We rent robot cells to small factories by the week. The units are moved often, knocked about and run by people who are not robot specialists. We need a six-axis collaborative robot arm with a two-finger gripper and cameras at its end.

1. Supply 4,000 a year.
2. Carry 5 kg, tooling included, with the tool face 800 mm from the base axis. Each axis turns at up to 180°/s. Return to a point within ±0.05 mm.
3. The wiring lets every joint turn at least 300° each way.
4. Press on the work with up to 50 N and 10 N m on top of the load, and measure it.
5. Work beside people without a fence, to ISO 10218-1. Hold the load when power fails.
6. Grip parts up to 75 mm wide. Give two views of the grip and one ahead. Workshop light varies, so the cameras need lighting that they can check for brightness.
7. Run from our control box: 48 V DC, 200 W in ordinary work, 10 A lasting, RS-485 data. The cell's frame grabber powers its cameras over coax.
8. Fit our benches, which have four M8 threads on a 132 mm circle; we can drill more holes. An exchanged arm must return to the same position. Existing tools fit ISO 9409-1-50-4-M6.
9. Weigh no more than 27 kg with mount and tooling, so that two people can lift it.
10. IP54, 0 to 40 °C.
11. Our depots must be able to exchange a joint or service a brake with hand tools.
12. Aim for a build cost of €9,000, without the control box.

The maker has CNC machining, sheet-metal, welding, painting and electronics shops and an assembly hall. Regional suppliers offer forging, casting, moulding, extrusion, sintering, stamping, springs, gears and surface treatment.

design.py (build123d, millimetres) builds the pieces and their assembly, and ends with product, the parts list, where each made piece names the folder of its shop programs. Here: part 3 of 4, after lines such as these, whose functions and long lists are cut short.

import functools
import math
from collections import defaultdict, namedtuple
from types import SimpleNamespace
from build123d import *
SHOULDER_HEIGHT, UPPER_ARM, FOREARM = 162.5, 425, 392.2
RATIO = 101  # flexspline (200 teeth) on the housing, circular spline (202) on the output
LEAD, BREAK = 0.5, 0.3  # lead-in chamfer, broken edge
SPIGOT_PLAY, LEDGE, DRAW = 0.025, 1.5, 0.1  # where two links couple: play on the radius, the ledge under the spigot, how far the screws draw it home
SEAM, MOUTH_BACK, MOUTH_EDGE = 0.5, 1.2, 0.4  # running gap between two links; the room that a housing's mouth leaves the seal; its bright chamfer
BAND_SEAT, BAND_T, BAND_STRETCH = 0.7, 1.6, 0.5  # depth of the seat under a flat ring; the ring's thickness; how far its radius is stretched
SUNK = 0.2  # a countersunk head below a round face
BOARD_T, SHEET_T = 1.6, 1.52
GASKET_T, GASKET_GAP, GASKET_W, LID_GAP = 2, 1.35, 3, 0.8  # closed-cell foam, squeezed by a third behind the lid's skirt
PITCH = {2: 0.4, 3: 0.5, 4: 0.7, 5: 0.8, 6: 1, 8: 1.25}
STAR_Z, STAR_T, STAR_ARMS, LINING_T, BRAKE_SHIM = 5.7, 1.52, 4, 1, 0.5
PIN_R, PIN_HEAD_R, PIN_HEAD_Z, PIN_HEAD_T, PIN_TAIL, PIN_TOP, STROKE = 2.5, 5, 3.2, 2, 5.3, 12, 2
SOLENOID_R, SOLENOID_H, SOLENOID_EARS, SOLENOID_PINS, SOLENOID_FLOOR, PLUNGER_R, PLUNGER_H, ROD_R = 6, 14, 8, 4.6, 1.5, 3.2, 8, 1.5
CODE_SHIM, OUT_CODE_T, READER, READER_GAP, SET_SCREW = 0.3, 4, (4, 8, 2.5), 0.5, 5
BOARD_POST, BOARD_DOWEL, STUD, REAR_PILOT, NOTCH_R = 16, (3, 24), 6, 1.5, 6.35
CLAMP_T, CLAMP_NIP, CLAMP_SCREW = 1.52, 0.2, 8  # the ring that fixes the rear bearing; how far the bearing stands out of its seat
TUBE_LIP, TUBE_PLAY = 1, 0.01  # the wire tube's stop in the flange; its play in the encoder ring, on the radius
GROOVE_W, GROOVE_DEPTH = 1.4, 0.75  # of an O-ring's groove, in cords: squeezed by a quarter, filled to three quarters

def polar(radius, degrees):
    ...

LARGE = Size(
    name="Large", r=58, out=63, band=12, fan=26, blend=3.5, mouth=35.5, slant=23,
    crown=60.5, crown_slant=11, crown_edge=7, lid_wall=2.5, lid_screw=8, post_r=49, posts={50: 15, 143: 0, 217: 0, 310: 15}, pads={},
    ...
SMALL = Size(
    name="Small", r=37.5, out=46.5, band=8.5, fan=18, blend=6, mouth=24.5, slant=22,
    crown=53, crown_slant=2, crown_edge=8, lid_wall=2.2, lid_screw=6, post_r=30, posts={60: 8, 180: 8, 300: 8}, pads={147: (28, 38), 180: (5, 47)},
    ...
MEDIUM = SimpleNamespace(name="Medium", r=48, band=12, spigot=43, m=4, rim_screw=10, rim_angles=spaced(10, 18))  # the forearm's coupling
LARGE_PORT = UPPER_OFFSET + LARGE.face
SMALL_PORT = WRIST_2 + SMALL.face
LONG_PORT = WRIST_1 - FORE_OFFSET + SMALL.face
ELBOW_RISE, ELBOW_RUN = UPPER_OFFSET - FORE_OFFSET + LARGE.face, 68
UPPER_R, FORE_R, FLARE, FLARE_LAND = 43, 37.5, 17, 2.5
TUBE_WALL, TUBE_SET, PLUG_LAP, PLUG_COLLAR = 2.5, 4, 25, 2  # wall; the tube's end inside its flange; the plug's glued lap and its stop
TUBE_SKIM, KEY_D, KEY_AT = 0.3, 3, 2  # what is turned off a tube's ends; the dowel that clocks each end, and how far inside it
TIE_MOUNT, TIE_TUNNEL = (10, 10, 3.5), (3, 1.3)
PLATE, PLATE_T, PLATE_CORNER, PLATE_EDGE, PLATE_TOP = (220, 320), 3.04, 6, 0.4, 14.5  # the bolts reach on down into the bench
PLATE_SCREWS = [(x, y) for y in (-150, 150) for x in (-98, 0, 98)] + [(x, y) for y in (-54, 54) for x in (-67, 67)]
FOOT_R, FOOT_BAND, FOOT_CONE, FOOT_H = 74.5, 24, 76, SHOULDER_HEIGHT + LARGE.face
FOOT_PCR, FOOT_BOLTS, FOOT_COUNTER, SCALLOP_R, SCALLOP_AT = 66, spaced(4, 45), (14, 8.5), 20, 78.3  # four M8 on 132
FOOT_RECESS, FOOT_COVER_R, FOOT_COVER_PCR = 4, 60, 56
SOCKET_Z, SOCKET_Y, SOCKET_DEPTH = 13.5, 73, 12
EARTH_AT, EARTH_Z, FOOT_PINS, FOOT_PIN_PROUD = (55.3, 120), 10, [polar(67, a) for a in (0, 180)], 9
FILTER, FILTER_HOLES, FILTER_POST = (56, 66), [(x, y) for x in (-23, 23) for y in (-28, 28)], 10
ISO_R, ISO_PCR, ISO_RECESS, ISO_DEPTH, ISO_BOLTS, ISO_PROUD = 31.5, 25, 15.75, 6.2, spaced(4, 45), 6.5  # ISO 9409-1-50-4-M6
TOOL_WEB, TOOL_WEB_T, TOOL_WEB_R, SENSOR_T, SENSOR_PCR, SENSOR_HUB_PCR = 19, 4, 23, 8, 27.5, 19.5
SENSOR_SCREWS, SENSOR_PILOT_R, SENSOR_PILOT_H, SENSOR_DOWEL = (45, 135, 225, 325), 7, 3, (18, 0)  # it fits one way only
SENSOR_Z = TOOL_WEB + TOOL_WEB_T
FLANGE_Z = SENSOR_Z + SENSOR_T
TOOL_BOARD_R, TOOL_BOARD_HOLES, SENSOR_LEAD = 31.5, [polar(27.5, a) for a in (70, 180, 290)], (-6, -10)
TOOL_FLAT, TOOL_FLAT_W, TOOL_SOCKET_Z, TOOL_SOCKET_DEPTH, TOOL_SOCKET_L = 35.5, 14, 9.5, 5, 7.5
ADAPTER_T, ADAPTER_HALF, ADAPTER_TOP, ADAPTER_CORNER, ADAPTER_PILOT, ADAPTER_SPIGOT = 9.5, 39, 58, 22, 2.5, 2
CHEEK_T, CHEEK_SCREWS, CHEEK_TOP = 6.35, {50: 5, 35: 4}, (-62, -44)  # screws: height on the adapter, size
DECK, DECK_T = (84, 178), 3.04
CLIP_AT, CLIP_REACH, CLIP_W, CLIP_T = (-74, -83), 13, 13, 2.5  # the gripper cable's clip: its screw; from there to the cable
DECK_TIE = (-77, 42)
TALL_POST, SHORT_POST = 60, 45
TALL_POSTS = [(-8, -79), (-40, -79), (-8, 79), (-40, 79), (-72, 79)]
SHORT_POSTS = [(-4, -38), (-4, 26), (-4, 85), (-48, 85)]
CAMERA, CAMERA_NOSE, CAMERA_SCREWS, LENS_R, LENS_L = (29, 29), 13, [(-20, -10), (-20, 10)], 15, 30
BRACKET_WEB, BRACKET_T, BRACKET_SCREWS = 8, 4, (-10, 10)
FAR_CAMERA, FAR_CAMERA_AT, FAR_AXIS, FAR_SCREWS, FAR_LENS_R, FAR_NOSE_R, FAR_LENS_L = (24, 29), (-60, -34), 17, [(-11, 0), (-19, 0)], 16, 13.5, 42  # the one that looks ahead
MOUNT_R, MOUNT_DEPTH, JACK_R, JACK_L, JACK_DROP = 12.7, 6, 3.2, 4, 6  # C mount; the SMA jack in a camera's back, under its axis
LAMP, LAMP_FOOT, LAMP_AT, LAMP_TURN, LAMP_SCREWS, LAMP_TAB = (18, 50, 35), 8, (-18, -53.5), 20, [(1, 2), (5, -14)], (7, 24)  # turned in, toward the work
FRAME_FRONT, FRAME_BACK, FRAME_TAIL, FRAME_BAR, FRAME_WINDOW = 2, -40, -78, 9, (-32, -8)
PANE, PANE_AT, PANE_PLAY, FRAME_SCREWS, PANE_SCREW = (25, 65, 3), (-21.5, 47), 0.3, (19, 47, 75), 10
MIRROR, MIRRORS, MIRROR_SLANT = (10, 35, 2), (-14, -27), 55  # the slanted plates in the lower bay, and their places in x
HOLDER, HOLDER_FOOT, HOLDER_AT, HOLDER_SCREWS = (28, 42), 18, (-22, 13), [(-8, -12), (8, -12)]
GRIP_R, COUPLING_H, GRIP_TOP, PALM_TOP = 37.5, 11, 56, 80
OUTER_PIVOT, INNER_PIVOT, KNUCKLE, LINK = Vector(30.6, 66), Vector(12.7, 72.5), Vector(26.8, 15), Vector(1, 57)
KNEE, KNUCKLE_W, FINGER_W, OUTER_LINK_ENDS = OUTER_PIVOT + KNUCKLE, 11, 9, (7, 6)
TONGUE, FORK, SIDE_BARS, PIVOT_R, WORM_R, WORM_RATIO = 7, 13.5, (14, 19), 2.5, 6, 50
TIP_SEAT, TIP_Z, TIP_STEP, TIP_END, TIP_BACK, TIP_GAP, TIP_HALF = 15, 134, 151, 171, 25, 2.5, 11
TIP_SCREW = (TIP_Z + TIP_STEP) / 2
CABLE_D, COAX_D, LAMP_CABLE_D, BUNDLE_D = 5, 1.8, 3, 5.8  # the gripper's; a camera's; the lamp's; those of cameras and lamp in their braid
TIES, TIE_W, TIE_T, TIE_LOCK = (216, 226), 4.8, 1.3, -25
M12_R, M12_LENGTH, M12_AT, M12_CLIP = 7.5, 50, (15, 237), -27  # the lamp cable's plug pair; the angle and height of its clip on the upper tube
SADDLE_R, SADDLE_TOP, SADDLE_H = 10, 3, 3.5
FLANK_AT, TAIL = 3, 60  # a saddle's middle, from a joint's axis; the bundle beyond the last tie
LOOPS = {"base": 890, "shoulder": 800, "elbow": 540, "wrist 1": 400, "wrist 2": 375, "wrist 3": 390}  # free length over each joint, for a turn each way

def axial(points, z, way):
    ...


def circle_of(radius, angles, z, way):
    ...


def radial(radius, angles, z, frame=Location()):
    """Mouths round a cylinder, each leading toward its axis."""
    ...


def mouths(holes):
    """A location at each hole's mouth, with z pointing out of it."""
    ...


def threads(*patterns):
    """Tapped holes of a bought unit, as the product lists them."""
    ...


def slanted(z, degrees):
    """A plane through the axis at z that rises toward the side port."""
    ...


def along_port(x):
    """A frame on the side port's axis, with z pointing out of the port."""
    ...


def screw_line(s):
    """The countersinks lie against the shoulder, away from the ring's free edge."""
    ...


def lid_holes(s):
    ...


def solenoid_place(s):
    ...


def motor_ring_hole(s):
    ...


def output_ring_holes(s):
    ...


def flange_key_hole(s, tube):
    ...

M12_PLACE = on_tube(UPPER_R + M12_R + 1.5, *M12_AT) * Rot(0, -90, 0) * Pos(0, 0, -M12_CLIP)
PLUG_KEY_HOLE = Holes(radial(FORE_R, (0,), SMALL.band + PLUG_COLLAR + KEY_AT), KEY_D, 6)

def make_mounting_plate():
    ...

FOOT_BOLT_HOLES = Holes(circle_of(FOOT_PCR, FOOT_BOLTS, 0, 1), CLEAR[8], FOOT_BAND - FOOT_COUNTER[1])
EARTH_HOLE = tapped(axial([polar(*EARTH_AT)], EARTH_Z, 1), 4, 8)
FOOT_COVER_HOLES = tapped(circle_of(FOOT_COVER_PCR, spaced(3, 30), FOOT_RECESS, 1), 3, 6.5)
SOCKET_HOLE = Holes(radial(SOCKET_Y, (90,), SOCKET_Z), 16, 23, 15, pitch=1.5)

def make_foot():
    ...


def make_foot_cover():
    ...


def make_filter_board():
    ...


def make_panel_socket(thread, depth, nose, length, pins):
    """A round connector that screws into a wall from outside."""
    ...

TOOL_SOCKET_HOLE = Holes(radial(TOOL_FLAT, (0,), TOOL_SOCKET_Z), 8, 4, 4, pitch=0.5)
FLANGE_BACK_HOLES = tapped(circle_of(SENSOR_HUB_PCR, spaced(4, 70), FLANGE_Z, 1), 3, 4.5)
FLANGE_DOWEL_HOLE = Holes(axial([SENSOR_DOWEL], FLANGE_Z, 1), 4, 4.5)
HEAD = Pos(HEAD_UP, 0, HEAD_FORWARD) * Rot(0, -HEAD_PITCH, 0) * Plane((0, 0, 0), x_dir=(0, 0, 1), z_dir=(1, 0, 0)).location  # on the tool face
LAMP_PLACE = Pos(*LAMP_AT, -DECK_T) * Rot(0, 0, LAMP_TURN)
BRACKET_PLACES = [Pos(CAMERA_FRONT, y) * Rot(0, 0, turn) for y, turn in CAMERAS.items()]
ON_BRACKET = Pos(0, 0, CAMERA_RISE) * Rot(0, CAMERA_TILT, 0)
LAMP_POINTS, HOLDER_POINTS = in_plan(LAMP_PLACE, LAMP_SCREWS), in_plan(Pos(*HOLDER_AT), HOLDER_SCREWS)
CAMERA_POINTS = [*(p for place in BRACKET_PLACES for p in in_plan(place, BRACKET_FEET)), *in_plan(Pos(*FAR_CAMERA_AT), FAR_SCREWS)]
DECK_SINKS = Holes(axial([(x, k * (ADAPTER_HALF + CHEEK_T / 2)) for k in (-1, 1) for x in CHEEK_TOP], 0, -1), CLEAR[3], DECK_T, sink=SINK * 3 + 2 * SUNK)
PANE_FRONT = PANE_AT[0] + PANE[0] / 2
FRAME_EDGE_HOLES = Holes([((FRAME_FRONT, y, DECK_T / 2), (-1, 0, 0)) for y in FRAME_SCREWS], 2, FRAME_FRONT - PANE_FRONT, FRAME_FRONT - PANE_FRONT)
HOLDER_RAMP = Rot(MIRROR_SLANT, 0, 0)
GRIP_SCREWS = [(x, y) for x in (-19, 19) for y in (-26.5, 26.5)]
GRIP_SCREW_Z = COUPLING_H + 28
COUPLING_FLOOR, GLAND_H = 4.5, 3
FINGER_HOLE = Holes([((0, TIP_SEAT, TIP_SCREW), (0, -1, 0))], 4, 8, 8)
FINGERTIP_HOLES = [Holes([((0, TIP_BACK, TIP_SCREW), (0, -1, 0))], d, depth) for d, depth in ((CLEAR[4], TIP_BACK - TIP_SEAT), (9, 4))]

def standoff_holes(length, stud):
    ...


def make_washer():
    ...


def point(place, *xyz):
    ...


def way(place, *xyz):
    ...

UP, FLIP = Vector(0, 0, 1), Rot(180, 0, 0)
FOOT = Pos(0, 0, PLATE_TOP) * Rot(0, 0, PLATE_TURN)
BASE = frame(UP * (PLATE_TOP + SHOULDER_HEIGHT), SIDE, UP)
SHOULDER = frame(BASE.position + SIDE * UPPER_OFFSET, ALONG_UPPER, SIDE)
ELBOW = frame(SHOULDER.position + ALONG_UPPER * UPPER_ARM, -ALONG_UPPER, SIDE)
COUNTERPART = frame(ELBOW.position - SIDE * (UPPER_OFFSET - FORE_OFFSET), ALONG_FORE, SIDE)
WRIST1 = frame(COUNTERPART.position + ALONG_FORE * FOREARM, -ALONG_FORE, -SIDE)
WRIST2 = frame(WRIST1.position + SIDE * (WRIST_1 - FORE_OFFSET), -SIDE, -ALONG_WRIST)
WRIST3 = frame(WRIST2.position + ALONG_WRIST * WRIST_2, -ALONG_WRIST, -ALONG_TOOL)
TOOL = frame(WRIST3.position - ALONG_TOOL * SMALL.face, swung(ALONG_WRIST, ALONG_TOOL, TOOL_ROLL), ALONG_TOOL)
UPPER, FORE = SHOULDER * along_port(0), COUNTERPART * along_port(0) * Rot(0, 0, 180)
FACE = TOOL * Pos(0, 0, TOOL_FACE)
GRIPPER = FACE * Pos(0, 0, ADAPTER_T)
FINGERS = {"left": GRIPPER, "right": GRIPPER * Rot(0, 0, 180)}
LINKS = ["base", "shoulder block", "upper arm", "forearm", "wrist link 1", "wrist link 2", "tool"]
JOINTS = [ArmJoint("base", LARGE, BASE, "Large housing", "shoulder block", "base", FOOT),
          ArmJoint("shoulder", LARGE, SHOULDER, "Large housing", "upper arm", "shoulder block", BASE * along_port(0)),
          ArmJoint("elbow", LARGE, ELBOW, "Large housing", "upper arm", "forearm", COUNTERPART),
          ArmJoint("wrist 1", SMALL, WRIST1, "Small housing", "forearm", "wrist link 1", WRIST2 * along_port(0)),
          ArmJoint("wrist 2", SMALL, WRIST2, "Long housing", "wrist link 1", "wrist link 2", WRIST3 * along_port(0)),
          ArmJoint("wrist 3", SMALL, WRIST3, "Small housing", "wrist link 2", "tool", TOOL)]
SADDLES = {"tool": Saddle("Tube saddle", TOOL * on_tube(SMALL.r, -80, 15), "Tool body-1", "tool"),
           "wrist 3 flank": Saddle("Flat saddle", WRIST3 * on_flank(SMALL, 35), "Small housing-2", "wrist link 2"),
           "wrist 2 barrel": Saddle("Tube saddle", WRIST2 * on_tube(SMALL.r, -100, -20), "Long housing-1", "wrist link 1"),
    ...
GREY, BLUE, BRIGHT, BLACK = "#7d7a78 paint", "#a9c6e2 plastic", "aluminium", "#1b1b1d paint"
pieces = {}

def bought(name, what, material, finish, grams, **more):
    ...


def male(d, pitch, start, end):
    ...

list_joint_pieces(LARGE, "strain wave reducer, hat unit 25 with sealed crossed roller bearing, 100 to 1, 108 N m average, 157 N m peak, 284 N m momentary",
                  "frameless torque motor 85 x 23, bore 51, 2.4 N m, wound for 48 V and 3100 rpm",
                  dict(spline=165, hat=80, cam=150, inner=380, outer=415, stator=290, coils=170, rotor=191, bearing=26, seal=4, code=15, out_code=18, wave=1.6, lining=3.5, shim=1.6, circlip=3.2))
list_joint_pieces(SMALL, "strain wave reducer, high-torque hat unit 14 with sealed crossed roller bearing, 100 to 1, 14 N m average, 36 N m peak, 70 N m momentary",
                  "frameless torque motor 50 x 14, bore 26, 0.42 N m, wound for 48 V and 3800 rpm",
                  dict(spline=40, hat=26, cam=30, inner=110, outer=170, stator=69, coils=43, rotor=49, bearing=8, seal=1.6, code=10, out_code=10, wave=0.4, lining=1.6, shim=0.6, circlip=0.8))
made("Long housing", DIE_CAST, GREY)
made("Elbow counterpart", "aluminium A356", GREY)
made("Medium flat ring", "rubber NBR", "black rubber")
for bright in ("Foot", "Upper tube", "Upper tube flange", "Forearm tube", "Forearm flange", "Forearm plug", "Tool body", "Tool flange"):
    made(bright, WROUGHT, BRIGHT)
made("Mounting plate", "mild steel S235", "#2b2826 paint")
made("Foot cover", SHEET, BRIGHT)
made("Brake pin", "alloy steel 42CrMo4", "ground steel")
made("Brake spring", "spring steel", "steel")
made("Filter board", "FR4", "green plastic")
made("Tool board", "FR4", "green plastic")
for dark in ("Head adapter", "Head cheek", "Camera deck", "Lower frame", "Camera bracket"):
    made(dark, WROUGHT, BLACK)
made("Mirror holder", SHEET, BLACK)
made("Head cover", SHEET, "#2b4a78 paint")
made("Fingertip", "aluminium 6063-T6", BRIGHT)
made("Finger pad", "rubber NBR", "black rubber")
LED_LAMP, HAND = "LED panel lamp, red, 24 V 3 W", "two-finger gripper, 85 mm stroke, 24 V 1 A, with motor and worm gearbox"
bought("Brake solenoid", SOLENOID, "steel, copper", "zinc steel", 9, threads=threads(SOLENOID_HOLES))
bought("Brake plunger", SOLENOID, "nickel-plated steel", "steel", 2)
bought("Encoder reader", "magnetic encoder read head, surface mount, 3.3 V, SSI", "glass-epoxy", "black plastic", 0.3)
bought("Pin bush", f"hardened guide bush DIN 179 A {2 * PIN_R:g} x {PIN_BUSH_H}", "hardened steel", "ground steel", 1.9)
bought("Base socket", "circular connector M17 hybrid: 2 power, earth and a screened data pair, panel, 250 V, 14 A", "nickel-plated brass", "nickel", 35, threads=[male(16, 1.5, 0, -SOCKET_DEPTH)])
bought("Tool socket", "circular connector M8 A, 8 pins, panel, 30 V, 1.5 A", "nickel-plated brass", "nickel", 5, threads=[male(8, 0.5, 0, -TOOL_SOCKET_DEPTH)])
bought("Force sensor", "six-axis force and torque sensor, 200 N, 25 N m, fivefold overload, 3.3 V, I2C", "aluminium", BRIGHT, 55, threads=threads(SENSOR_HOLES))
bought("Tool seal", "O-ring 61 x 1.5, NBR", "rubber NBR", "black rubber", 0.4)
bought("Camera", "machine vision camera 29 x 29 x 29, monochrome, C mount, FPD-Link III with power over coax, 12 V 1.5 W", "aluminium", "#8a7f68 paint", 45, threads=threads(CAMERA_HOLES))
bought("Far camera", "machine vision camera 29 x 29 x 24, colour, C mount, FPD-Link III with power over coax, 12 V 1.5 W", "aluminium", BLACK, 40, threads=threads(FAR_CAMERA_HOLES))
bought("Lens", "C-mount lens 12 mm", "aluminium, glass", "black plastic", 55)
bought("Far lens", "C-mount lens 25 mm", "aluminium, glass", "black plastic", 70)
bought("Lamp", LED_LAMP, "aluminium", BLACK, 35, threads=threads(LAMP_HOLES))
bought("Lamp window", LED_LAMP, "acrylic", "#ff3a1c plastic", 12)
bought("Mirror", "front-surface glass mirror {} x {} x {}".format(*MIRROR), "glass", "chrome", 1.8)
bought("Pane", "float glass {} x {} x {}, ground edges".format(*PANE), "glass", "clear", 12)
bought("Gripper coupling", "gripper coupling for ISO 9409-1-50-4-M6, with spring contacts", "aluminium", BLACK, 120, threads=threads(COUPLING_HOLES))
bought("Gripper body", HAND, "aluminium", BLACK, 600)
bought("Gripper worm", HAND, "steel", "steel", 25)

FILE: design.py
bought("Gripper knuckle", HAND, "aluminium", BLACK, 22)
bought("Gripper outer link", HAND, "aluminium", BLACK, 28)
bought("Gripper inner link", HAND, "aluminium", BLACK, 27)
bought("Gripper finger", HAND, "aluminium", BLACK, 15, threads=threads(FINGER_HOLE))
bought("Cable tie", "cable tie 4.8 x 370", "PA6", "white plastic", 2, flexible=True)
bought("Tie mount", "self-adhesive cable tie mount 10 x 10", "PA6", "white plastic", 0.2)
bought("Flat saddle", f"round self-adhesive cable tie mount {2 * SADDLE_R}, acrylic foam tape", "PA6", "black plastic", 0.7)
bought("Tube saddle", f"round self-adhesive cable tie mount {2 * SADDLE_R} for tubes, acrylic foam tape", "PA6", "black plastic", 0.8)
bought("Cable clip", "P-clip for 5 mm cable, M3", "PA6", "white plastic", 1.2)
bought("Plug clip", "self-adhesive cable clip for 15 mm", "PA6", "white plastic", 2)
bought("M12 plug", "M12 A cable plug, 5 pins, moulded", "nickel-plated brass, PUR", "nickel", 18, threads=[male(12, 1, 0, -8)])
bought("M12 socket", "M12 A cable socket, 5 pins, moulded", "nickel-plated brass, PUR", "nickel", 18, threads=[male(12, 1, 0, 9) | {"male": False}])
pieces["Washer"] = {"bought": "ISO7089 M6", "finish": "zinc steel"}
pieces["Set screw"] = {"bought": f"ISO4026 M2x{SET_SCREW}", "finish": "zinc steel"}
pieces["Pane screw"] = {"bought": f"ISO4026 M2x{PANE_SCREW}", "material": "PA6", "finish": "white plastic"}

# ================================================================ where the copies go, and in which order
# Screws and studs come pre-coated with thread lock; "glue" on a round metal seat is epoxy or retaining compound.
# Pressed bearings, bushes, seals and dowels are drawn at nominal size: their interference lies in their tolerances (shafts k5, bores H7)
places, bodies, joins, springs = defaultdict(list), {link: [] for link in LINKS}, [], []
SCREW_NAMES = {"ISO4762": "Cap screw", "ISO7380": "Button screw", "ISO10642": "Countersunk screw"}
GEAR_SCREW = {"finish": "blackened steel", "grade": "12.9"}


def copy(piece, place, body):
    places[piece].append(place)
    bodies.setdefault(body, []).append(f"{piece}-{len(places[piece])}")
    return bodies[body][-1]


class Bench:
    """A run of assembly steps in one frame: the product itself, or a group that is built aside."""

    def __init__(self, name, place, body):
        self.name, self.place, self.body, self.steps = name, place, body, []

    def copy(self, piece, at=0.0, body=None):
        return copy(piece, self.place * (at if isinstance(at, Location) else Pos(0, 0, at)), body or self.body)

    def put(self, names, side=1, travel=160):
        self.steps.append({"put": names, "from": way(self.place, *(side if isinstance(side, tuple) else (0, 0, side))), "travel": travel})
        return names

    def fit(self, piece, at=0.0, side=1, body=None, travel=160, **join):
        name, = self.put([self.copy(piece, at, body)], side, travel)
        joins.extend([name, other, how] for how, other in join.items())
        return name

    def take(self, group, side=1, travel=160):
        self.steps.append({"group": group.name, "steps": group.steps})
        self.put([f"@{group.name}"], side, travel)

    def screws(self, standard, m, length, mouths_and_ways, body=None, travel=60, finish="zinc steel", grade=""):
        piece, by_way = f"{SCREW_NAMES[standard]} M{m}x{length}", defaultdict(list)
        pieces[piece] = {"bought": f"{standard} M{m}x{length} {grade}".strip(), "finish": finish}
        for at, inward in mouths_and_ways:
            by_way[tuple(-Vector(inward))].append(self.copy(piece, Plane(at, z_dir=-Vector(inward)).location, body))
        return [name for side, names in by_way.items() for name in self.put(names, side, travel)]

    def standoffs(self, length, stud, points, z, side=1):
        piece = f"Standoff M3x{length}" if stud else f"Post M3x{length}"
        bought(piece, f"{'male-female' if stud else 'female'} hexagon standoff M3 x {length}, 5.5 across flats", "brass", "nickel", round(0.2 * length, 1),
               threads=threads(standoff_holes(length, stud)) + [male(3, PITCH[3], 0, -stud)] * bool(stud))
        return self.put([self.copy(piece, Pos(x, y, z) * Rot(0, 0, math.degrees(math.atan2(y, x)))) for x, y in points], side, 70)

    def dowel(self, d, length, at, into, side=1):
        piece = f"Dowel {d}x{length}"
        pieces[piece] = {"bought": f"ISO2338 {d}x{length}"}
        return self.fit(piece, at, side, travel=40, press=into)

    def set_screws(self, holes, z, reach, body):
        """In a ring that stands at z; their points reach in so far."""
        for mouth, (_, inward) in zip(mouths(holes), holes.places):
            self.fit("Set screw", Pos(0, 0, z) * mouth * Pos(0, 0, SET_SCREW - reach), tuple(-Vector(inward)), body, 12)

    def at(self, place, body):
        """The same run of steps, in another frame."""
        bench = Bench(self.name, place, body)
        bench.steps = self.steps
        return bench

    def couple(self, s):
        """Radial screws and flat ring of a coupling whose shoulder is this frame."""
        self.screws("ISO10642", s.m, s.rim_screw, radial(s.r - BAND_SEAT - SUNK + DRAW, s.rim_angles, screw_line(s) + DRAW), travel=15)
        self.steps.append({"put": [self.copy(f"{s.name} flat ring")], "in_place": "opened"})


def build_joint(j):
    """One joint on its bench; gives the bench and the copies that drives and wires refer to."""
    s, n, fast, pin = j.size, j.size.name, f"{j.name} rotor", f"{j.name} brake pin"
    joint, c = Bench(f"{j.name} joint", j.place, j.case), SimpleNamespace()
    c.housing = joint.fit(j.housing)
    c.stator, c.windings = joint.put([joint.copy(f"{n} {piece}", s.stack_z) for piece in ("stator", "windings")], -1)
    joins.append([c.stator, c.housing, "glue"])

    front = Bench(f"{j.name} front flange", j.place, j.case)
    front_flange = front.fit(f"{n} front flange")
    front.fit(f"{n} shaft seal", Pos(0, 0, s.seal_z + s.seal_w) * FLIP, -1, press=front_flange)
    joint.take(front, -1)
    joint.fit(f"{n} preload spring", s.preload_z)

    spindle = Bench(f"{j.name} motor shaft", j.place, fast)
    shaft = spindle.fit(f"{n} motor shaft")
    c.rotor = spindle.fit(f"{n} rotor", s.stack_z, glue=shaft)
    spindle.fit(f"{n} bearing clamp", s.rear_bearing_z - CLAMP_T, body=j.case)
    for z, side in ((s.front_bearing_z, -1), (s.rear_bearing_z, 1)):
        inner, _ = spindle.put([spindle.copy(f"{n} bearing inner ring", z), joint.copy(f"{n} bearing outer ring", z)], side)
        joins.append([inner, shaft, "press"])
    rear = Bench(f"{j.name} rear plate", j.place, j.case)
    rear_plate = rear.fit(f"{n} rear plate")
    rear.fit(f"{n} lead grommet", Pos(*polar(*s.lead), s.deck - s.grommet.panel), snap=rear_plate)
    rear.fit("Pin bush", Pos(*polar(*s.pin), s.deck), press=rear_plate)
    for angle in s.dowels:
        rear.dowel(*BOARD_DOWEL, Pos(*polar(s.dowel_r, angle), s.barrel_top + 0.1), rear_plate)
    spindle.take(rear)
    spindle.screws("ISO4762", 2, CLAMP_SCREW, circle_of(s.clamp_pcr, s.clamp_angles, s.clamp_screw_z, -1), j.case)
    joint.take(spindle)
    joint.screws("ISO4762", s.m, s.rear_screw, circle_of(s.rear_pcr, s.rear_angles, s.deck, -1))

    joint.fit(f"{n} brim seal", s.seat - s.front_t + GROOVE_DEPTH * s.brim_seal.cord / 2, -1)
    clock = Rot(0, 0, way(j.place, 1, 0, 0).get_signed_angle(way(j.ring, 1, 0, 0), way(j.place, 0, 0, 1)))
    gear = (("wave generator", fast), ("circular spline", j.output), ("flexspline", j.case), ("crossed roller outer ring", j.case), ("crossed roller inner ring", j.output))
    c.cam, c.spline, *_ = joint.put([joint.copy(f"{n} {piece}", clock if body == j.output else 0, body) for piece, body in gear], -1)
    joins.append([c.cam, shaft, "press"])
    joint.screws("ISO4762", s.m, s.gear_screw, circle_of(s.gear_pcr, s.gear_angles, s.race_z, 1), **GEAR_SCREW)

    output = Bench(f"{j.name} output", j.place * clock, j.output)
    c.flange = output.fit(f"{n} output flange")
    output.fit(f"{n} nose seal", s.spline_z - s.nose_seal_w - 0.3, press=c.flange)
    output.fit(f"{n} wire tube", clock.inverse(), press=c.flange)
    output.fit(f"{n} spline seal", s.spline_z - GROOVE_DEPTH * s.spline_seal.cord / 2)
    joint.take(output, -1)
    joint.at(output.place, j.output).screws("ISO4762", s.m, s.spline_screw, circle_of(s.spline_pcr, s.spline_angles, s.face, 1), **GEAR_SCREW)
    joint.fit(f"{n} slide ring", side=-1, body=j.output, travel=40)
    if j.name in ("base", "elbow", "wrist 3"):  # the other outputs face a joint, whose cable support takes the tie
        c.mount_place = output.place * Rot(0, 0, -180 / s.spline_n)
        c.mount = joint.at(c.mount_place, j.output).fit("Tie mount", Pos(s.mount_r, 0, s.face) * FLIP, -1, travel=20, glue=c.flange)

    joint.fit(f"{n} brake collar", body=fast, glue=shaft)
    joint.fit(f"{n} brake shim", s.nest_z - BRAKE_SHIM, body=fast)
    for k in range(s.nest):
        joint.fit(f"{n} slip spring", s.nest_z + k * s.wave.t, body=fast)
    c.lining = joint.fit(f"{n} friction washer", s.deck + STAR_Z - LINING_T, body=fast)  # both linings face the star
    c.star = joint.fit(f"{n} brake star", s.deck + STAR_Z, body=f"{j.name} brake star")
    joint.fit(f"{n} friction washer", Pos(0, 0, s.circlip_z) * FLIP, body=fast)
    joint.fit(f"{n} circlip", s.circlip_z, body=fast, snap=shaft)
    # The slip torque is set before the encoder ring goes on. The ring stands on the circlip, on a shim that is gauged from the board's posts to give the read gap.
    joint.fit(f"{n} encoder shim", s.code_z - CODE_SHIM, body=fast)
    joint.fit(f"{n} motor encoder ring", s.code_z, body=fast)
    joint.set_screws(motor_ring_hole(s), s.code_z, s.code_r - s.flat, fast)
    on_deck, on_board = (solenoid_place(s) * Pos(0, 0, z) for z in (s.deck, s.board_top))
    spring = joint.fit("Brake spring", on_deck)
    springs.append({"copy": spring, "from": [j.case, point(j.place * on_deck, 0, 0, 0)], "to": [pin, point(j.place * on_deck, 0, 0, PIN_HEAD_Z)]})
    c.pin = joint.fit("Brake pin", on_deck, body=pin)

    # With lid, cable support and output encoder ring off, the board lifts off its two dowels with the solenoid, and the brake can be shimmed or relined.
    posts = {a: polar(s.post_r, a) for a in s.posts}
    joint.standoffs(BOARD_POST, STUD, posts.values(), s.deck)
    board = Bench(f"{j.name} board", j.place, j.case)
    c.board = board.fit(f"{n} drive board", s.board_z)
    board.fit("Encoder reader", Pos(s.code_r - READER[0] / 2, 0, s.board_z) * FLIP, -1, solder=c.board)
    for angle in (0, 180):  # the mean of two opposite heads is free of the ring's run-out
        board.fit("Encoder reader", Rot(0, 0, angle) * Pos(s.out_code_r - READER[0] / 2, 0, s.board_top), solder=c.board)
    c.solenoid, c.plunger = board.put([board.copy("Brake solenoid", on_board), board.copy("Brake plunger", on_board, f"{j.name} brake")])
    joins.append([c.solenoid, c.board, "solder"])
    board.screws("ISO4762", 2, 5, [(point(solenoid_place(s), 0, y, s.board_z), UP) for y in (-SOLENOID_EARS, SOLENOID_EARS)])
    joint.take(board)
    joint.fit(f"{n} output encoder ring", s.tube_top - OUT_CODE_T, body=j.output)  # slid down the tube onto a feeler foil on the heads, and locked there
    joint.set_screws(output_ring_holes(s), s.tube_top - OUT_CODE_T, s.out_code_r - s.tube_r + TUBE_PLAY, j.output)
    joint.standoffs(s.mid_post, STUD, posts.values(), s.board_top)
    c.support = joint.fit(f"{n} cable support", s.support_z)
    c.grip = joint.fit(f"{n} wire grip", s.support_z, snap=c.support)  # closed round the joint's wire set, once its plug is through
    joint.standoffs(max(s.posts.values()), STUD, [posts[a] for a in posts if s.posts[a]], s.support_top)
    return joint, c


def build_foot(base_joint):
    foot = Bench("foot", FOOT, "base")
    foot.fit("Foot")
    foot.fit("Base socket", mouths(SOCKET_HOLE)[0], (0, 1, 0))
    foot.screws("ISO7380", 4, 8, EARTH_HOLE.places)
    foot.take(base_joint, travel=40)
    foot.at(FOOT * Pos(0, 0, FOOT_H), "base").couple(LARGE)
    cover = Bench("filter", FOOT, "base")
    cover.fit("Foot cover", FOOT_RECESS - SHEET_T)
    cover.standoffs(FILTER_POST, 0, FILTER_HOLES, FOOT_RECESS)
    cover.screws("ISO7380", 3, 6, axial(FILTER_HOLES, FOOT_RECESS - SHEET_T, 1))
    cover.fit("Filter board", FOOT_RECESS + FILTER_POST)
    cover.screws("ISO7380", 3, 6, axial(FILTER_HOLES, FOOT_RECESS + FILTER_POST + BOARD_T, -1))
    foot.take(cover, -1)
    foot.screws("ISO7380", 3, 8, axial([at[:2] for at, _ in FOOT_COVER_HOLES.places], FOOT_RECESS - SHEET_T, 1))
    return foot

def build_tubes():
    def bond(bench, tube, piece, at, side, hole, length):
        end = Bench(f"{bench.name} {'far' if side > 0 else 'near'} end", bench.place * at, bench.body)
        flange = end.fit(piece, glue=tube)
        end.dowel(KEY_D, length, mouths(hole)[0] * Pos(0, 0, -length - BREAK), flange, (1, 0, 0))
        bench.take(end, side)

    upper = Bench("upper tube", SHOULDER * along_port(LARGE_PORT), "upper arm")
    tube = upper.fit("Upper tube", LARGE.band - TUBE_SET)
    for at, side in ((Pos(), -1), (Pos(0, 0, UPPER_ARM - 2 * LARGE_PORT) * FLIP, 1)):
        bond(upper, tube, "Upper tube flange", at, side, flange_key_hole(LARGE, UPPER_R), 12)
    fore = Bench("forearm tube", COUNTERPART * along_port(ELBOW_RUN), "forearm")
    tube = fore.fit("Forearm tube", MEDIUM.band - TUBE_SET)
    bond(fore, tube, "Forearm flange", Pos(), -1, flange_key_hole(MEDIUM, FORE_R), 8)
    bond(fore, tube, "Forearm plug", Pos(0, 0, FOREARM - ELBOW_RUN - SMALL_PORT) * FLIP, 1, PLUG_KEY_HOLE, 8)
    return upper, fore


def build_tool_end():
    sensor = Bench("force sensor", TOOL, "tool")
    sensor.dowel(4, 10, Pos(*SENSOR_DOWEL, FLANGE_Z + FLANGE_DOWEL_HOLE.depth - 10), sensor.fit("Tool flange"), -1)
    sensor.fit("Tool seal", FLANGE_Z + 1, -1)
    sensor.fit("Force sensor", SENSOR_Z, -1)
    sensor.screws("ISO4762", 3, 12, axial([at[:2] for at, _ in FLANGE_BACK_HOLES.places], SENSOR_Z + SEAM, 1))
    end = Bench("tool end", TOOL, "tool")
    end.fit("Tool body")
    end.take(sensor)
    end.screws("ISO10642", 3, 10, circle_of(SENSOR_PCR, SENSOR_SCREWS, TOOL_WEB + SUNK, 1))
    end.fit("Tool board", Pos(0, 0, TOOL_WEB) * FLIP, -1)
    end.screws("ISO7380", 3, 5, axial(TOOL_BOARD_HOLES, TOOL_WEB - BOARD_T, 1))
    end.fit("Tool socket", mouths(TOOL_SOCKET_HOLE)[0], (1, 0, 0))
    return end


def build_camera(name, place):
    camera = Bench(name, place, "tool")
    camera.fit("Camera bracket")
    seat = camera.at(place * ON_BRACKET, "tool")
    seat.fit("Camera")
    seat.screws("ISO4762", 3, 10, axial(CAMERA_SCREWS, -BRACKET_T, 1))
    seat.fit("Lens", Pos(0, 0, CAMERA[1] / 2) * along_port(0), (1, 0, 0))
    return camera


def build_lower_bay(place):
    """The mirrors turn some of the lamp's light up through the deck's window, where the cameras take it as their reference."""
    bay = Bench("lower bay", place, "tool")
    bay.fit("Lower frame")
    bay.fit("Pane", Pos(*PANE_AT), travel=20)
    bay.put([bay.copy("Pane screw", Pos(PANE_FRONT + PANE_SCREW - FRAME_FRONT, 0) * mouth) for mouth in mouths(FRAME_EDGE_HOLES)], (1, 0, 0), 15)
    mirrors = Bench("mirrors", place * Pos(*HOLDER_AT, DECK_T), "tool")
    holder, ramp = mirrors.fit("Mirror holder"), mirrors.at(mirrors.place * HOLDER_RAMP, "tool")
    for x in MIRRORS:
        ramp.fit("Mirror", Pos(x - HOLDER_AT[0], HOLDER[1] / 2, SHEET_T), travel=20, glue=holder)
    bay.take(mirrors)
    bay.screws("ISO7380", 3, 5, axial(HOLDER_POINTS, DECK_T + SHEET_T, -1))
    return bay


def build_head():
    head = Bench("camera head", FACE * HEAD, "tool")
    head.fit("Tie mount", Pos(*DECK_TIE, -DECK_T) * FLIP, -1, travel=20, glue=head.fit("Camera deck"))
    head.put([head.copy("Head cheek", Pos(0, y, 0) * Rot(90, 0, 0)) for y in (-ADAPTER_HALF, ADAPTER_HALF + CHEEK_T)], -1)
    head.screws("ISO10642", 3, 10, axial([at[:2] for at, _ in DECK_SINKS.places], -SUNK, -1))
    head.standoffs(TALL_POST, 0, TALL_POSTS, 0)
    head.screws("ISO7380", 3, 8, axial(TALL_POSTS, -DECK_T, 1))
    head.put([head.copy(piece, LAMP_PLACE) for piece in ("Lamp window", "Lamp")], -1)
    head.standoffs(SHORT_POST, 0, SHORT_POSTS, -DECK_T - SHORT_POST, -1)
    head.fit("Cable clip", Pos(*CLIP_AT))
    head.screws("ISO7380", 3, 8, axial(LAMP_POINTS + SHORT_POSTS, 0, -1) + axial([CLIP_AT], CLIP_T, -1))
    far = Bench("far camera", head.place * Pos(*FAR_CAMERA_AT), "tool")
    far.fit("Far camera")
    far.fit("Far lens", Pos(0, 0, FAR_AXIS) * along_port(0), (1, 0, 0))
    head.take(far)
    for k, place in enumerate(BRACKET_PLACES, 1):
        head.take(build_camera(f"camera {k}", head.place * place))
    head.screws("ISO7380", 3, 8, axial(CAMERA_POINTS, -DECK_T, 1))
    head.take(build_lower_bay(head.place * Pos(0, 0, -2 * DECK_T - SHORT_POST)), -1)
    head.screws("ISO7380", 3, 8, axial(SHORT_POSTS, -2 * DECK_T - SHORT_POST, 1))
    head.fit("Head cover", TALL_POST)
    head.screws("ISO7380", 3, 8, axial(TALL_POSTS, TALL_POST + SHEET_T, -1))
    return head


def build_tooling(arm):
    face = arm.at(FACE, "tool")
    face.dowel(6, 22, Pos(ISO_PCR, 0, 0.2 - ISO_DEPTH), "Tool flange-1")
    face.fit("Head adapter")
    hand = arm.at(GRIPPER, "tool")
    hand.fit("Gripper coupling")
    hand.screws("ISO4762", 6, 20, circle_of(ISO_PCR, ISO_BOLTS, COUPLING_FLOOR, -1))
    links = [copy(f"Gripper {piece}", place, f"{side} {piece}") for side, place in FINGERS.items() for piece in ("knuckle", "outer link", "inner link", "finger")]
    hand.put([hand.copy("Gripper body"), hand.copy("Gripper worm", 0, "gripper worm"), *links])
    hand.screws("ISO4762", 4, 35, axial(GRIP_SCREWS, GRIP_SCREW_Z, -1))
    for side, place in FINGERS.items():
        finger = arm.at(place, f"{side} finger")
        tip = Bench(f"{side} fingertip", place, finger.body)
        tip.fit("Finger pad", Pos(0, TIP_GAP, (TIP_STEP + TIP_END) / 2) * Rot(90, 0, 0), (0, -1, 0), glue=tip.fit("Fingertip"))
        finger.take(tip)
        finger.screws("ISO4762", 4, 12, [((0, TIP_BACK - FINGERTIP_HOLES[1].depth, TIP_SCREW), (0, -1, 0))])
    face.take(build_head(), (1, 0, 0))
    for x, m in CHEEK_SCREWS.items():
        face.screws("ISO4762", m, 2 * m + 6, [((x, k * (ADAPTER_HALF + CHEEK_T), ADAPTER_T / 2), (0, -k, 0)) for k in (-1, 1)])


def build_robot():
    """Gives the order of assembly, the named copies of each joint, and what the bench holds."""
    arm, parts = Bench("robot", FOOT, "base"), {}
    mounted = [arm.fit("Mounting plate", -PLATE_T)]
    arm.put([arm.copy("Washer", Pos(*p)) for p in PLATE_SCREWS])
    mounted += arm.screws("ISO4762", 6, 12, axial(PLATE_SCREWS, 1.6, -1))
    mounted += [arm.dowel(8, 20, Pos(*p, FOOT_PIN_PROUD - 20), mounted[0]) for p in FOOT_PINS]
    base, shoulder, elbow, wrist1, wrist2, wrist3 = JOINTS
    base_joint, parts[base.name] = build_joint(base)
    arm.take(build_foot(base_joint))
    for angle in FOOT_BOLTS:
        mounted += arm.screws("ISO4762", 8, 30, circle_of(FOOT_PCR, (angle,), FOOT_BOLT_HOLES.depth, -1), travel=45, finish="blackened steel")
    upper, fore = build_tubes()

    def mount(j, side):
        joint, parts[j.name] = build_joint(j)
        arm.at(j.place, j.case).take(joint, side, 40)

    def couple(s, place, body):
        arm.at(place, body).couple(s)

    mount(shoulder, 1)
    couple(LARGE, BASE * along_port(LARGE_PORT), "shoulder block")
    arm.at(upper.place, upper.body).take(upper, travel=40)
    couple(LARGE, upper.place, "upper arm")
    mount(elbow, (-1, 0, 0))
    couple(LARGE, ELBOW * along_port(LARGE_PORT), "upper arm")
    arm.at(COUNTERPART, "forearm").fit("Elbow counterpart", side=-1, travel=40)
    couple(LARGE, COUNTERPART * Pos(0, 0, ELBOW_RISE), "forearm")
    arm.at(fore.place, fore.body).take(fore, travel=40)
    couple(MEDIUM, fore.place, "forearm")
    mount(wrist1, (-1, 0, 0))
    couple(SMALL, WRIST1 * along_port(SMALL_PORT), "forearm")
    mount(wrist2, (-1, 0, 0))
    couple(SMALL, WRIST2 * along_port(LONG_PORT), "wrist link 1")
    mount(wrist3, (-1, 0, 0))
    couple(SMALL, WRIST3 * along_port(SMALL_PORT), "wrist link 2")
    arm.at(TOOL, "tool").take(build_tool_end(), travel=40)
    couple(SMALL, TOOL * FLIP, "tool")
    for j in JOINTS:
        s, joint = j.size, arm.at(j.place, j.case)
        lid = Bench(f"{j.name} lid", j.place, j.case)
        lid.fit(f"{s.name} lid seal", slanted(s.mouth, s.slant).offset(GASKET_GAP - GASKET_T).location, -1, glue=lid.fit(f"{s.name} lid"))
        joint.take(lid, travel=60)
        joint.screws("ISO7380", 3, s.lid_screw, lid_holes(s).places, travel=25)
    build_tooling(arm)
    ties = [copy("Cable tie", UPPER * Pos(0, 0, z), "upper arm") for z in TIES]
    arm.steps.append({"put": ties, "in_place": "tied"})
    joins.extend([tie, "Upper tube-1", "tie"] for tie in ties)
    parts["saddles"] = {name: arm.at(s.place, s.link).fit(s.piece, travel=20, glue=s.on) for name, s in SADDLES.items()}
    clip = arm.at(UPPER, "upper arm").fit("Plug clip", side=(*polar(1, M12_AT[0]), 0), travel=20, glue="Upper tube-1")
    pair = arm.at(UPPER * M12_PLACE, "upper arm")
    pair.fit("M12 socket", FLIP, travel=60, clamp=clip)
    pair.fit("M12 plug", travel=20)
    return arm.steps, parts, mounted


order, parts, mounted = build_robot()
C_MOUNT = {"d": 2 * MOUNT_R, "pitch": 0.794}
for camera, lens, height in (("Camera", "Lens", CAMERA[1] / 2), ("Far camera", "Far lens", FAR_AXIS)):
    pieces[camera]["threads"].append({"male": False, **C_MOUNT, "from": [0, 0, height], "to": [-MOUNT_DEPTH, 0, height]})
    pieces[lens]["threads"] = [male(*C_MOUNT.values(), 0, -4)]

# ================================================================ motion
joints, couples, drives, loops, followers = [], [], [], [], []


def hinge(name, on, moves, place, axis, **more):
    joints.append({"name": name, "type": "hinge", "on": on, "moves": moves, "at": place.position, "axis": way(place, *axis), **more})


# Every joint turns once each way from the pose as drawn, and the inner and outer cables are cut for that.
# Each joint stores its turn when the power goes, and may then be pushed 160 degrees at most.
ARM_RANGE = [-360, 360]
for j, on, moves in zip(JOINTS, LINKS, LINKS[1:]):
    hinge(j.name, on, moves, j.place, (0, 0, 1), range=ARM_RANGE)
for j, moves in zip(JOINTS, LINKS[1:]):
    c, fast, brake, pin = parts[j.name], f"{j.name} rotor", f"{j.name} brake", f"{j.name} brake pin"
    rated, peak = (108, 155) if j.size is LARGE else (14, 32)  # rated is the gear's largest average torque; the peak covers pressing with 50 N and 10 N m
    drives.append({"joint": j.name, "by": [c.stator, c.rotor], "rated": rated, "peak": peak, "speed": 180, "brake": True})
    hinge(fast, j.case, fast, j.place, (0, 0, 1))
    couples.append({"follows": fast, "drive": j.name, "ratio": RATIO if moves == j.output else -RATIO, "between": [c.cam, c.spline], "unit": True})
    # The star rides between two keyed linings (friction 0.4), and slips when the pin stops it at speed. Each joint is shimmed to slip at
    # 1.9 N m, 190 at the joint (small: 0.35 and 35). With friction from 0.3 to 0.5 over its life that is 143 to 239 N m (26 to 44):
    # over the 113 N m of the level arm with its load (wrists 14 at most), and under the gear's momentary 284 (70).
    hinge(f"{j.name} brake star", fast, f"{j.name} brake star", j.place, (0, 0, 1), holds_by=[c.lining, c.star])
    # Drawn under power: the solenoid's rod holds the pin's head under the star; without power the spring lifts it between the arms.
    # At each start the motor turns the star against the pin, and the joint stays off unless the motor's encoder sees it stop.
    for slide in (brake, pin):
        joints.append({"name": slide, "type": "slide", "on": j.case, "moves": slide, "at": point(j.place, *polar(*j.size.pin), j.size.deck), "axis": way(j.place, 0, 0, 1), "range": [0, STROKE]})
    followers.append({"joint": pin, "between": [c.pin, c.plunger], "toward": 1})
    drives.append({"joint": brake, "by": [c.solenoid, c.plunger], "rated": 2.5, "peak": 2.5, "speed": 100})  # the least pull of its stroke
hinge("grip", "tool", "left knuckle", GRIPPER * Pos(0, OUTER_PIVOT.X, OUTER_PIVOT.Y), (-1, 0, 0), range=[-1.4, 46.5])
hinge("gripper worm", "tool", "gripper worm", GRIPPER, (0, 0, 1))
hinge("right knuckle", "tool", "right knuckle", FINGERS["right"] * Pos(0, OUTER_PIVOT.X, OUTER_PIVOT.Y), (-1, 0, 0))
for k, (side, place) in enumerate(FINGERS.items(), 1):
    outer, inner, heel = OUTER_PIVOT + LINK, INNER_PIVOT + LINK, [f"Gripper outer link-{k}", f"Gripper knuckle-{k}"]
    hinge(f"{side} knee", f"{side} knuckle", f"{side} outer link", place * Pos(0, KNEE.X, KNEE.Y), (-1, 0, 0), range=[-1, 20])
    followers.append({"joint": f"{side} knee", "between": heel, "toward": -1})
    hinge(f"{side} inner link", "tool", f"{side} inner link", place * Pos(0, INNER_PIVOT.X, INNER_PIVOT.Y), (-1, 0, 0))
    hinge(f"{side} finger", f"{side} outer link", f"{side} finger", place * Pos(0, outer.X, outer.Y), (-1, 0, 0))
    loops.append({"between": [f"{side} finger", f"{side} inner link"], "at": point(place, 0, inner.X, inner.Y), "axis": way(place, -1, 0, 0)})
couples += [{"follows": "gripper worm", "drive": "grip", "ratio": WORM_RATIO, "between": ["Gripper worm-1", "Gripper knuckle-1"], "unit": True},
            {"follows": "right knuckle", "drive": "gripper worm", "ratio": 1 / WORM_RATIO, "between": ["Gripper knuckle-2", "Gripper worm-1"], "unit": True}]
drives.append({"joint": "grip", "by": ["Gripper body-1", "Gripper worm-1"], "rated": 5, "peak": 13, "speed": 80})

# ================================================================ wiring
# +48V  control box, 4 A usual, 10 A at most and 12 A for seconds > base socket > AWG16 > filter board (10 A slow fuse) > three AWG24 a pole, through the large boards
#       > 5 A slow fuse on the elbow's board, plug J4 > two AWG24, then two AWG26 a pole, through the wrist boards > tool board. The controller shares out these currents.
#       Each wire has a 6 A contact of its own. The poles are split into fine wires so that the stretch on a joint's axis alone bears a turn each way:
#       122 mm at 3440 degrees a metre is 420 degrees, and in the wrists 96 mm at 3950 is 380.
# Earth base socket > screw in the foot. The supply is PELV: its 0 V is earthed in the box, so a wire that touches the arm's metal shorts it and trips it.
# +12V  a 100 V step-down on each drive board, 1 A: the 3.3 V step-down and, through the switch Q3, the gate drivers. Each board has a surge diode, and all that lies on the bus bears 100 V.
# +3V3  a step-down on each drive board and on the tool board, 0.6 A: processors, RS-485, encoders, force sensor
# Tool socket: 0, 12 or 24 V, 1 A, from a step-down on the tool board; two inputs, two outputs, and two analogue inputs that double as RS-485.
# Motors: three half bridges on the joint's drive board, plug J3, motor leads (large 10 A, 14 A peak, on 15 A contacts; small 2.1 A, 4.5 A peak, on 5 A contacts).
# Torque off, two ways that share no part: U1 shuts the gate drivers down (RUN), and U3 cuts their supply (Q3); each reads the other's back.
# Torque limit: a shunt in every phase. U1 reads two, U3 all three, and it trips on their size or if they don't add up to nothing.
# Brakes: a 48 V pulse pulls the solenoid in and a quarter of the duty holds it, through Q1 and Q2 in series, one for each of the board's two processors.
# Encoders: that board's read heads A1 (motor), A2 and A3 (output). Heads and solenoid are soldered to it.
# Force sensor: tool board J3, by its own lead. Gripper: 24 V 1 A and RS-485 from the tool socket, by its own cable.
# Cameras: a coaxial cable each, which brings 12 V 0.13 A from the cell's frame grabber and takes the video there. Lamp: 24 V 0.13 A from an output of the control box.
# The stop button is on the pendant; fan and braking resistor are in the box. The drives brake, either processor drops brake and bridge, then the box cuts the 48 V.
# Over 56 V a drive shorts its motor's phases, so that the windings take the energy.
harnesses = []


def bus(count, gauge, amps, plus="+48V"):
    """(net, wire, amps) by pin: one row of a plug is 48 V and BUS_A, the other ground and BUS_B. The pair is twisted before it is crimped."""
    rows = ((plus, "red", "BUS_A", "white"), ("GND", "black", "BUS_B", "black"))
    return [wire for pole, colour, line, mark in rows for wire in [(pole, f"{gauge} PTFE flex {colour}", round(amps / count, 2))] * count + [(line, f"AWG26 PTFE flex {mark}", 0.05)]]


HEAVY = bus(3, "AWG24", 10)
HIGH_CURRENT = {"amps": 12}  # Mini-Fit housings with HCS contacts
ARCH = {LARGE: 27, SMALL: 21}  # how high over its board a wire set turns
LENGTHS = {LARGE: {"J1": 52, "J2": 46, "J3": 78, "J4": 60}, SMALL: {"J1": 36, "J2": 32, "J3": 65}}  # free wire behind each plug


def plug(board, ref, **more):
    return {"board": board, "ref": ref, **more}


def lead(on, place, at, out, row, pitch):
    return {"on": on, "by": "lead", "at": point(place, *at), "out": way(place, *out), "row": way(place, *row), "pitch": pitch}


def path(place, *points):
    return [point(place, *p) for p in points]


def hold(place, at, along, **how):
    return {**how, "at": point(place, *at), "along": way(place, *along)}


def wire_set(name, after, start, via, end, cores, holds=(), **dress):
    wires = [[net, f"a.{pin}", f"b.{pin}", size, amps] for pin, (net, size, amps) in enumerate(cores, 1)]
    harnesses.append({"name": name, "after": after, "ends": {"a": start, "b": end}, "holds": dict(holds), "runs": [{"via": ["a", *via, "b"], **dress}], "wires": wires})


def bus_plug(j, ref, **more):
    return plug(parts[j.name].board, ref, keyed="bus plugs of one size have the same pin order", **more)


def tongue_tie(j, after):
    s = j.size
    return hold(j.place, (s.board_flat + 3.3, 0, s.support_z + SHEET_T / 2), (0, 1, 0), tie=parts[j.name].support, after=after)


def in_at_the_port(j):
    """Through the window, in a bow along the board's flat edge to the tie on the cable support's tongue, and over to plug J2."""
    s = j.size
    x, y, _ = s.plugs["J2"]
    bow = path(j.place, (s.r - 1, 0, s.deck + 2), (s.board_flat + 3, 0.27 * s.r, s.board_top))
    return [*bow, f"{j.name} tie", LENGTHS[s]["J2"], point(j.place, (x + s.board_flat + 3) / 2, y, s.board_top + ARCH[s])]


def joint_set(j, ref, onward, end, cores, holds):
    """A joint's own bus set, which twists between the wire grip and the next tie. In the wrists, its crimped contacts are threaded first and then get their housing."""
    s, c = j.size, parts[j.name]
    grip = hold(j.place, (0, 0, s.support_z + s.grip.panel / 2), (0, 0, 1), by=c.grip, after=c.grip)
    twisting, *onward = onward
    arch = point(j.place, s.plugs[ref][0] / 2, s.plugs[ref][1] / 2, s.board_top + ARCH[s])
    via = [LENGTHS[s][ref], arch, "grip", twisting, *path(j.place, (0, 0, s.hub_z + 10), (0, 0, s.hub_z - 2)), *onward]
    wire_set(f"{j.name} bus", c.support, bus_plug(j, ref, fitted_in_place=s is SMALL), via, end, cores, {"grip": grip, **holds}, cover="sleeve")


def round_the_flange(j):
    """The way from the wire tube to the tie on the output flange, and that tie."""
    s, c = j.size, parts[j.name]
    spiral = path(c.mount_place, (*polar(0.3 * s.mount_r, -100), s.face - 0.47 * s.mount_r), (*polar(0.8 * s.mount_r, -60), s.face - 0.33 * s.mount_r))
    return [*spiral, "mount"], {"mount": hold(c.mount_place, (s.mount_r, 0, s.face - TIE_MOUNT[2] - 2), (0, 1, 0), tie=c.mount)}


def tapes(tube, place, r, heights, after):
    return {name: hold(place, (0, r - TUBE_WALL - 2.4, z), (0, 0, 1), by="tape", on=tube, after=after) for name, z in zip(("near tape", "far tape"), heights)}


def wire_the_joints():
    base, shoulder, elbow, wrist1, wrist2, wrist3 = JOINTS
    for j in JOINTS:
        s, c = j.size, parts[j.name]
        hole, (x, y, _) = polar(*s.lead), s.plugs["J3"]
        gauge, pitch = ("AWG16", 2.1) if s is LARGE else ("AWG22", 1.2)
        start = lead(c.windings, j.place, (*hole, s.stack_top + s.coil_h), (0, 0, 1), (*polar(1, s.lead[1] + 90), 0), pitch)
        via = path(j.place, (*hole, s.board_top), ((hole[0] + x) / 2, (hole[1] + y) / 2, s.board_top + ARCH[s] - 2))
        wire_set(f"{j.name} motor leads", f"@{j.name} board", start, [LENGTHS[s]["J3"], *via], plug(c.board, "J3", fitted_in_place=True),
                 [(phase, f"{gauge} PTFE {colour}", s.amps) for phase, colour in zip("UVW", ("blue", "green", "yellow"))])

    spiral, tie = round_the_flange(base)
    joint_set(base, "J1", [190, *spiral, 110, *path(FOOT, (26, 16, 76), (10, 18, 68), (2, -12, 58))], plug("Filter board-1", "J2"), HEAVY, tie)
    after = "@shoulder joint"
    joint_set(shoulder, "J1", [212, *in_at_the_port(base)], bus_plug(base, "J2", after=after), HEAVY, {"base tie": tongue_tie(base, after)})
    holds = {f"{j.name} tie": tongue_tie(j, f"@{j.name} joint") for j in (shoulder, elbow)}
    holds |= tapes("Upper tube-1", UPPER, UPPER_R, (UPPER_ARM / 2 - 70, UPPER_ARM / 2 + 70), "@upper tube")
    window, bow, tie, length, arch = in_at_the_port(shoulder)
    via = [length, arch, tie, 160, bow, window, "near tape", 142, "far tape", 160, *in_at_the_port(elbow)]
    wire_set("upper arm bus", after, bus_plug(shoulder, "J2"), via, bus_plug(elbow, "J2", after="@elbow joint"), HEAVY, holds, cover="sleeve")
    (spiral, tie), after = round_the_flange(elbow), "@wrist 1 joint"
    holds = tie | tapes("Forearm tube-1", FORE, FORE_R, (135, 280), "@forearm tube") | {"wrist 1 tie": tongue_tie(wrist1, after)}
    via = [190, *spiral, 148, *path(COUNTERPART, (42, 8, 38), (ELBOW_RUN, 8, 5)), "near tape", 147, "far tape", 135, *in_at_the_port(wrist1)]
    joint_set(elbow, "J4", via, bus_plug(wrist1, "J2", after=after), bus(2, "AWG24", 5, "+48V_OUT>+48V"), holds)
    for inner, outer, length, amps in ((wrist1, wrist2, 180, 4), (wrist2, wrist3, 158, 2.3)):
        after = f"@{outer.name} joint"
        joint_set(inner, "J1", [length, *in_at_the_port(outer)], bus_plug(outer, "J2", after=after), bus(2, "AWG26", amps), {f"{outer.name} tie": tongue_tie(outer, after)})
    spiral, tie = round_the_flange(wrist3)
    joint_set(wrist3, "J1", [148, *spiral, 82, *path(TOOL, (24, -10, 4), (8, -26, 6), (-11, -21, 11))], plug("Tool board-1", "J1", out=way(TOOL, 0, -1, 0)), bus(2, "AWG26", 0.6), tie)


def wire_the_ends():
    inner_end = SOCKET_Y - SOCKET_DEPTH
    inlet = lead("Base socket-1", FOOT, (0, inner_end, SOCKET_Z + 1), (0, -1, 0), (1, 0, 0), 2.5)
    wire_set("inlet", "Base socket-1", inlet, [95, *path(FOOT, (0, 46, 18), (0, 39, 40), (0, 22, 54))], plug("Filter board-1", "J1", fitted_in_place=True, **HIGH_CURRENT),
             [("+48V_IN", "AWG16 PTFE red", 10), ("GND", "AWG16 PTFE black", 10), ("BUS_A", "AWG24 PTFE white", 0.05), ("BUS_B", "AWG24 PTFE black", 0.05)])
    earth = lead("Base socket-1", FOOT, (0, inner_end, SOCKET_Z - 3.5), (0, -1, 0), (1, 0, 0), 2.5)
    ring = {"on": "Foot-1", "by": "ring M4", "at": point(FOOT, *polar(*EARTH_AT), EARTH_Z), "out": way(FOOT, *polar(-1, EARTH_AT[1]), 0), "row": -UP}
    wire_set("earth", "Base socket-1", earth, [56, *path(FOOT, (0, 40, 9), (-10, 27, 9))], ring, [("PE", "AWG16 PTFE green-yellow", 0)])
    sensor = lead("Force sensor-1", TOOL, (*SENSOR_LEAD, SENSOR_Z + SEAM), (0, 0, -1), (0, 1, 0), 1)
    wire_set("force sensor lead", "Tool board-1", sensor, [23, point(TOOL, -5, -10, 14)], plug("Tool board-1", "J3"),
             zip(("+3V3", "GND", "SDA", "SCL"), [f"AWG28 PTFE {colour}" for colour in ("red", "black", "green", "yellow")], [0.03] * 4))
    socket = lead("Tool socket-1", TOOL, (TOOL_FLAT - TOOL_SOCKET_DEPTH, 0, TOOL_SOCKET_Z), (-1, 0, 0), (0, 1, 0), 0.9)
    wire_set("tool socket leads", "Tool socket-1", socket, [35, *path(TOOL, (21, 4, 10), (19, 13, 13))], plug("Tool board-1", "J2", fitted_in_place=True),
             zip(("AI2", "AI3", "DI1", "DI0", "+24V", "DO1", "DO0", "GND"),
                 [f"AWG26 PTFE {colour}" for colour in ("white", "brown", "green", "yellow", "grey", "pink", "blue", "red")], [0.02] * 4 + [1, 0.6, 0.6, 1]))


def cable_end(on, by, place, at, out, **more):
    return {"on": on, "by": by, "at": point(place, *at), "out": way(place, *out), **more}


def wire_the_gripper():
    head = FACE * HEAD
    ends = {"gland": cable_end("Gripper coupling-1", "lead", GRIPPER, (0, GRIP_R + GLAND_H, COUPLING_H / 2), (0, 1, 0)),
            "socket": cable_end("Tool socket-1", "M8 8", TOOL, (TOOL_FLAT + TOOL_SOCKET_L, 0, TOOL_SOCKET_Z), (1, 0, 0))}
    clip = hold(head, (CLIP_AT[0], CLIP_AT[1] - CLIP_REACH, -CABLE_D / 2), (-1, 0, 0), by="Cable clip-1")
    run = ["gland", 158, *path(FACE, (16, 57, 16), (55, 58, 28), (90, 76, 38)), "clip", 135, *path(head, (-104, -84, 6), (-112, -50, 22), (-114, -14, 24)), "socket"]
    cores = [["+24V", "1", "5", "grey", 1], ["GND", "2", "8", "red", 1], ["AI2", "3", "1", "white", 0.02], ["AI3", "4", "2", "brown", 0.02]]
    harnesses.append({"name": "gripper cable", "ends": ends, "holds": {"clip": clip}, "runs": [run],
                      "cables": [{"kind": "4x0.25 robot cable, twisted pairs", "d": CABLE_D, "from": "gland", "to": "socket", "cores": cores}]})

def wire_the_head():
    """The cables of cameras and lamp run down the arm in one braid. It is tied to every link, and between two ties a loop winds round the joint as that turns."""
    head, cameras = FACE * HEAD, ("camera 1", "camera 2", "far camera")
    jacks = [(f"Camera-{k}", place * ON_BRACKET, CAMERA[0], CAMERA[1] / 2) for k, place in enumerate(BRACKET_PLACES, 1)] + [("Far camera-1", Pos(*FAR_CAMERA_AT), FAR_CAMERA[0], FAR_AXIS)]
    ends = {name: cable_end(on, "SMA", head * place, (-length - JACK_L, 0, axis - JACK_DROP), (-1, 0, 0), keyed="numbered sleeves") for name, (on, place, length, axis) in zip(cameras, jacks)}
    ends["lamp"] = cable_end("Lamp-1", "lead", head * LAMP_PLACE, (-LAMP[0] / 4, LAMP[1] / 2, -LAMP_FOOT - 4), (0, 1, 0))
    for name, drawn, on, side in (("plug", "M12 plug-1", "M12 socket-1", 1), ("socket", "M12 socket-1", "M12 plug-1", -1)):
        ends[name] = cable_end(on, "M12 5", UPPER * M12_PLACE, (0, 0, side * M12_LENGTH), (0, 0, side), drawn=drawn)
    last = SADDLES["plate"].place
    ends["cell"] = {"by": "open", "at": point(last, 0, TAIL, SADDLE_H + BUNDLE_D / 2), "out": way(last, 0, -1, 0)}

    holds = {name: hold(s.place, (0, 0, SADDLE_H + s.cable / 2), (0, 1, 0), tie=parts["saddles"][name]) for name, s in SADDLES.items()}
    holds["deck"] = hold(head, (*DECK_TIE, -DECK_T - TIE_MOUNT[2] - BUNDLE_D / 2), (0, 1, 0), tie=f"Tie mount-{len(places['Tie mount'])}")
    holds["tie"] = hold(UPPER, (0, UPPER_R + BUNDLE_D / 2, TIES[1]), (0, 0, 1), by="Cable tie-2")

    tails = [["camera 1", 110, *path(head, (-108, 0, 40), (-108, 3, 8), (-86, 16, -9)), "deck"],
             ["camera 2", 120, *path(head, (-110, 42, 42), (-110, 22, 14), (-88, 18, -9)), "deck"],
             ["far camera", 110, *path(head, (-116, -24, 5), (-106, -2, -6), (-84, 18, -10)), "deck"],
             ["lamp", 95, *path(head, (-42, -10, -15), (-70, 16, -11)), "deck"]]
    trunk = ["deck", 145, *path(head, (-76, 66, -22), (-76, 62, -62), (-100, 50, -74)), "tool",
             LOOPS["wrist 3"], *path(WRIST2, (91, 33, -80), (152, 52, -43), (182, 34, -18), (155, -47, -52), (80, -47, -72), (85, 3, -107)), "wrist 3 flank",
             LOOPS["wrist 2"], *path(WRIST2, (58, -80, -122), (124, -117, -156), (166, -148, -178), (111, -148, -150), (31, -119, -98), (-11, -81, -58)), "wrist 2 barrel",
             61, "wrist 2 port",
             # Wrist 1's loop hangs under the joint, clear of the loops of wrists 2 and 3
             LOOPS["wrist 1"], *path(WRIST2, (70, -60, 0), (72, -120, -12), (45, -162, -5), (5, -145, 10), (8, -97, 25), (58, -80, 34), (105, -100, 28)), "forearm end",
             148, "forearm root", 148, "bend", 98, "bend end",
             LOOPS["elbow"], *path(ELBOW, (4, -89, -48), (-2, -146, -65), (-16, -218, -97), (-25, -270, -59), (-19, -248, -10), (-5, -192, 12), (3, -121, -5)), "elbow flank",
             132, "tube top", 76, "tie", 115, *path(UPPER, (0, 46, 212), (3, 47, 198), (32, 38, 150)), "tube root",
             LOOPS["shoulder"], *path(BASE, (81, 2, 108), (44, 36, 84), (4, 62, 59), (-39, 51, 5), (-66, 36, -65), (-73, -18, -116), (-81, -94, -126), (-83, -157, -72),
                                      (-74, -139, -2), (-44, -88, 19)), "base flank",
             LOOPS["base"], *path(BASE, (45, -52, -48), (62, -10, -76), (44, 44, -78), (0, 62, -80), (-44, 44, -82), (-58, -22, -84), (-12, -96, -31), (26, -168, -48),
                                  (-2, -227, -95), (-70, -220, -136), (-105, -154, -154), (-64, -95, -154)), "plate",
             TAIL, "cell"]
    # The lamp's own cable ends at the upper tube; its spare length stands in a bow there, clear of the forearm's sweep.
    by_plug = [["tube top", 88, *path(UPPER, (14, 50, 272), (36, 38, 257)), "tube side", 290, *path(UPPER, (58, -35, 310), (70, -95, 345), (80, -138, 322), (83, -115, 266)), "plug"],
               ["socket", 125, *path(UPPER, (28, 68, 242), (8, 76, 268), (-4, 56, 268)), "tie"]]
    lamp_cable = {"kind": "2x0.08 robot cable", "d": LAMP_CABLE_D}
    harnesses.append({"name": "head bundle", "ends": ends, "holds": holds, "runs": [*tails, *by_plug, {"via": trunk, "cover": "braid"}],
                      "cables": [{"kind": "50 ohm robot coax, torsion-rated", "d": COAX_D, "from": name, "to": "cell", "amps": 0.13} for name in cameras] + [
                          lamp_cable | {"from": "lamp", "to": "plug", "cores": [["LAMP", "1", "1", "brown", 0.13], ["LAMP_0V", "2", "3", "blue", 0.13]]},
                          lamp_cable | {"from": "socket", "to": "cell", "cores": [["LAMP", "1", "1", "brown", 0.13], ["LAMP_0V", "3", "2", "blue", 0.13]]}]})


wire_the_joints()
wire_the_ends()
wire_the_gripper()
wire_the_head()

if __name__ == "__main__":
    def every(piece, shape):
        return [place * shape for place in places[piece]]

    assembly = Compound(children=[
        *every("Mounting plate", make_mounting_plate()),  # Mounting plate
        *every("Washer", make_washer()),  # Washer
        *every("Foot", make_foot()),  # Foot
        *every("Base socket", make_panel_socket(16, SOCKET_DEPTH, 17, 16, 5)),  # Base socket
        *every("Foot cover", make_foot_cover()),  # Foot cover
        *every("Filter board", make_filter_board()),  # Filter board
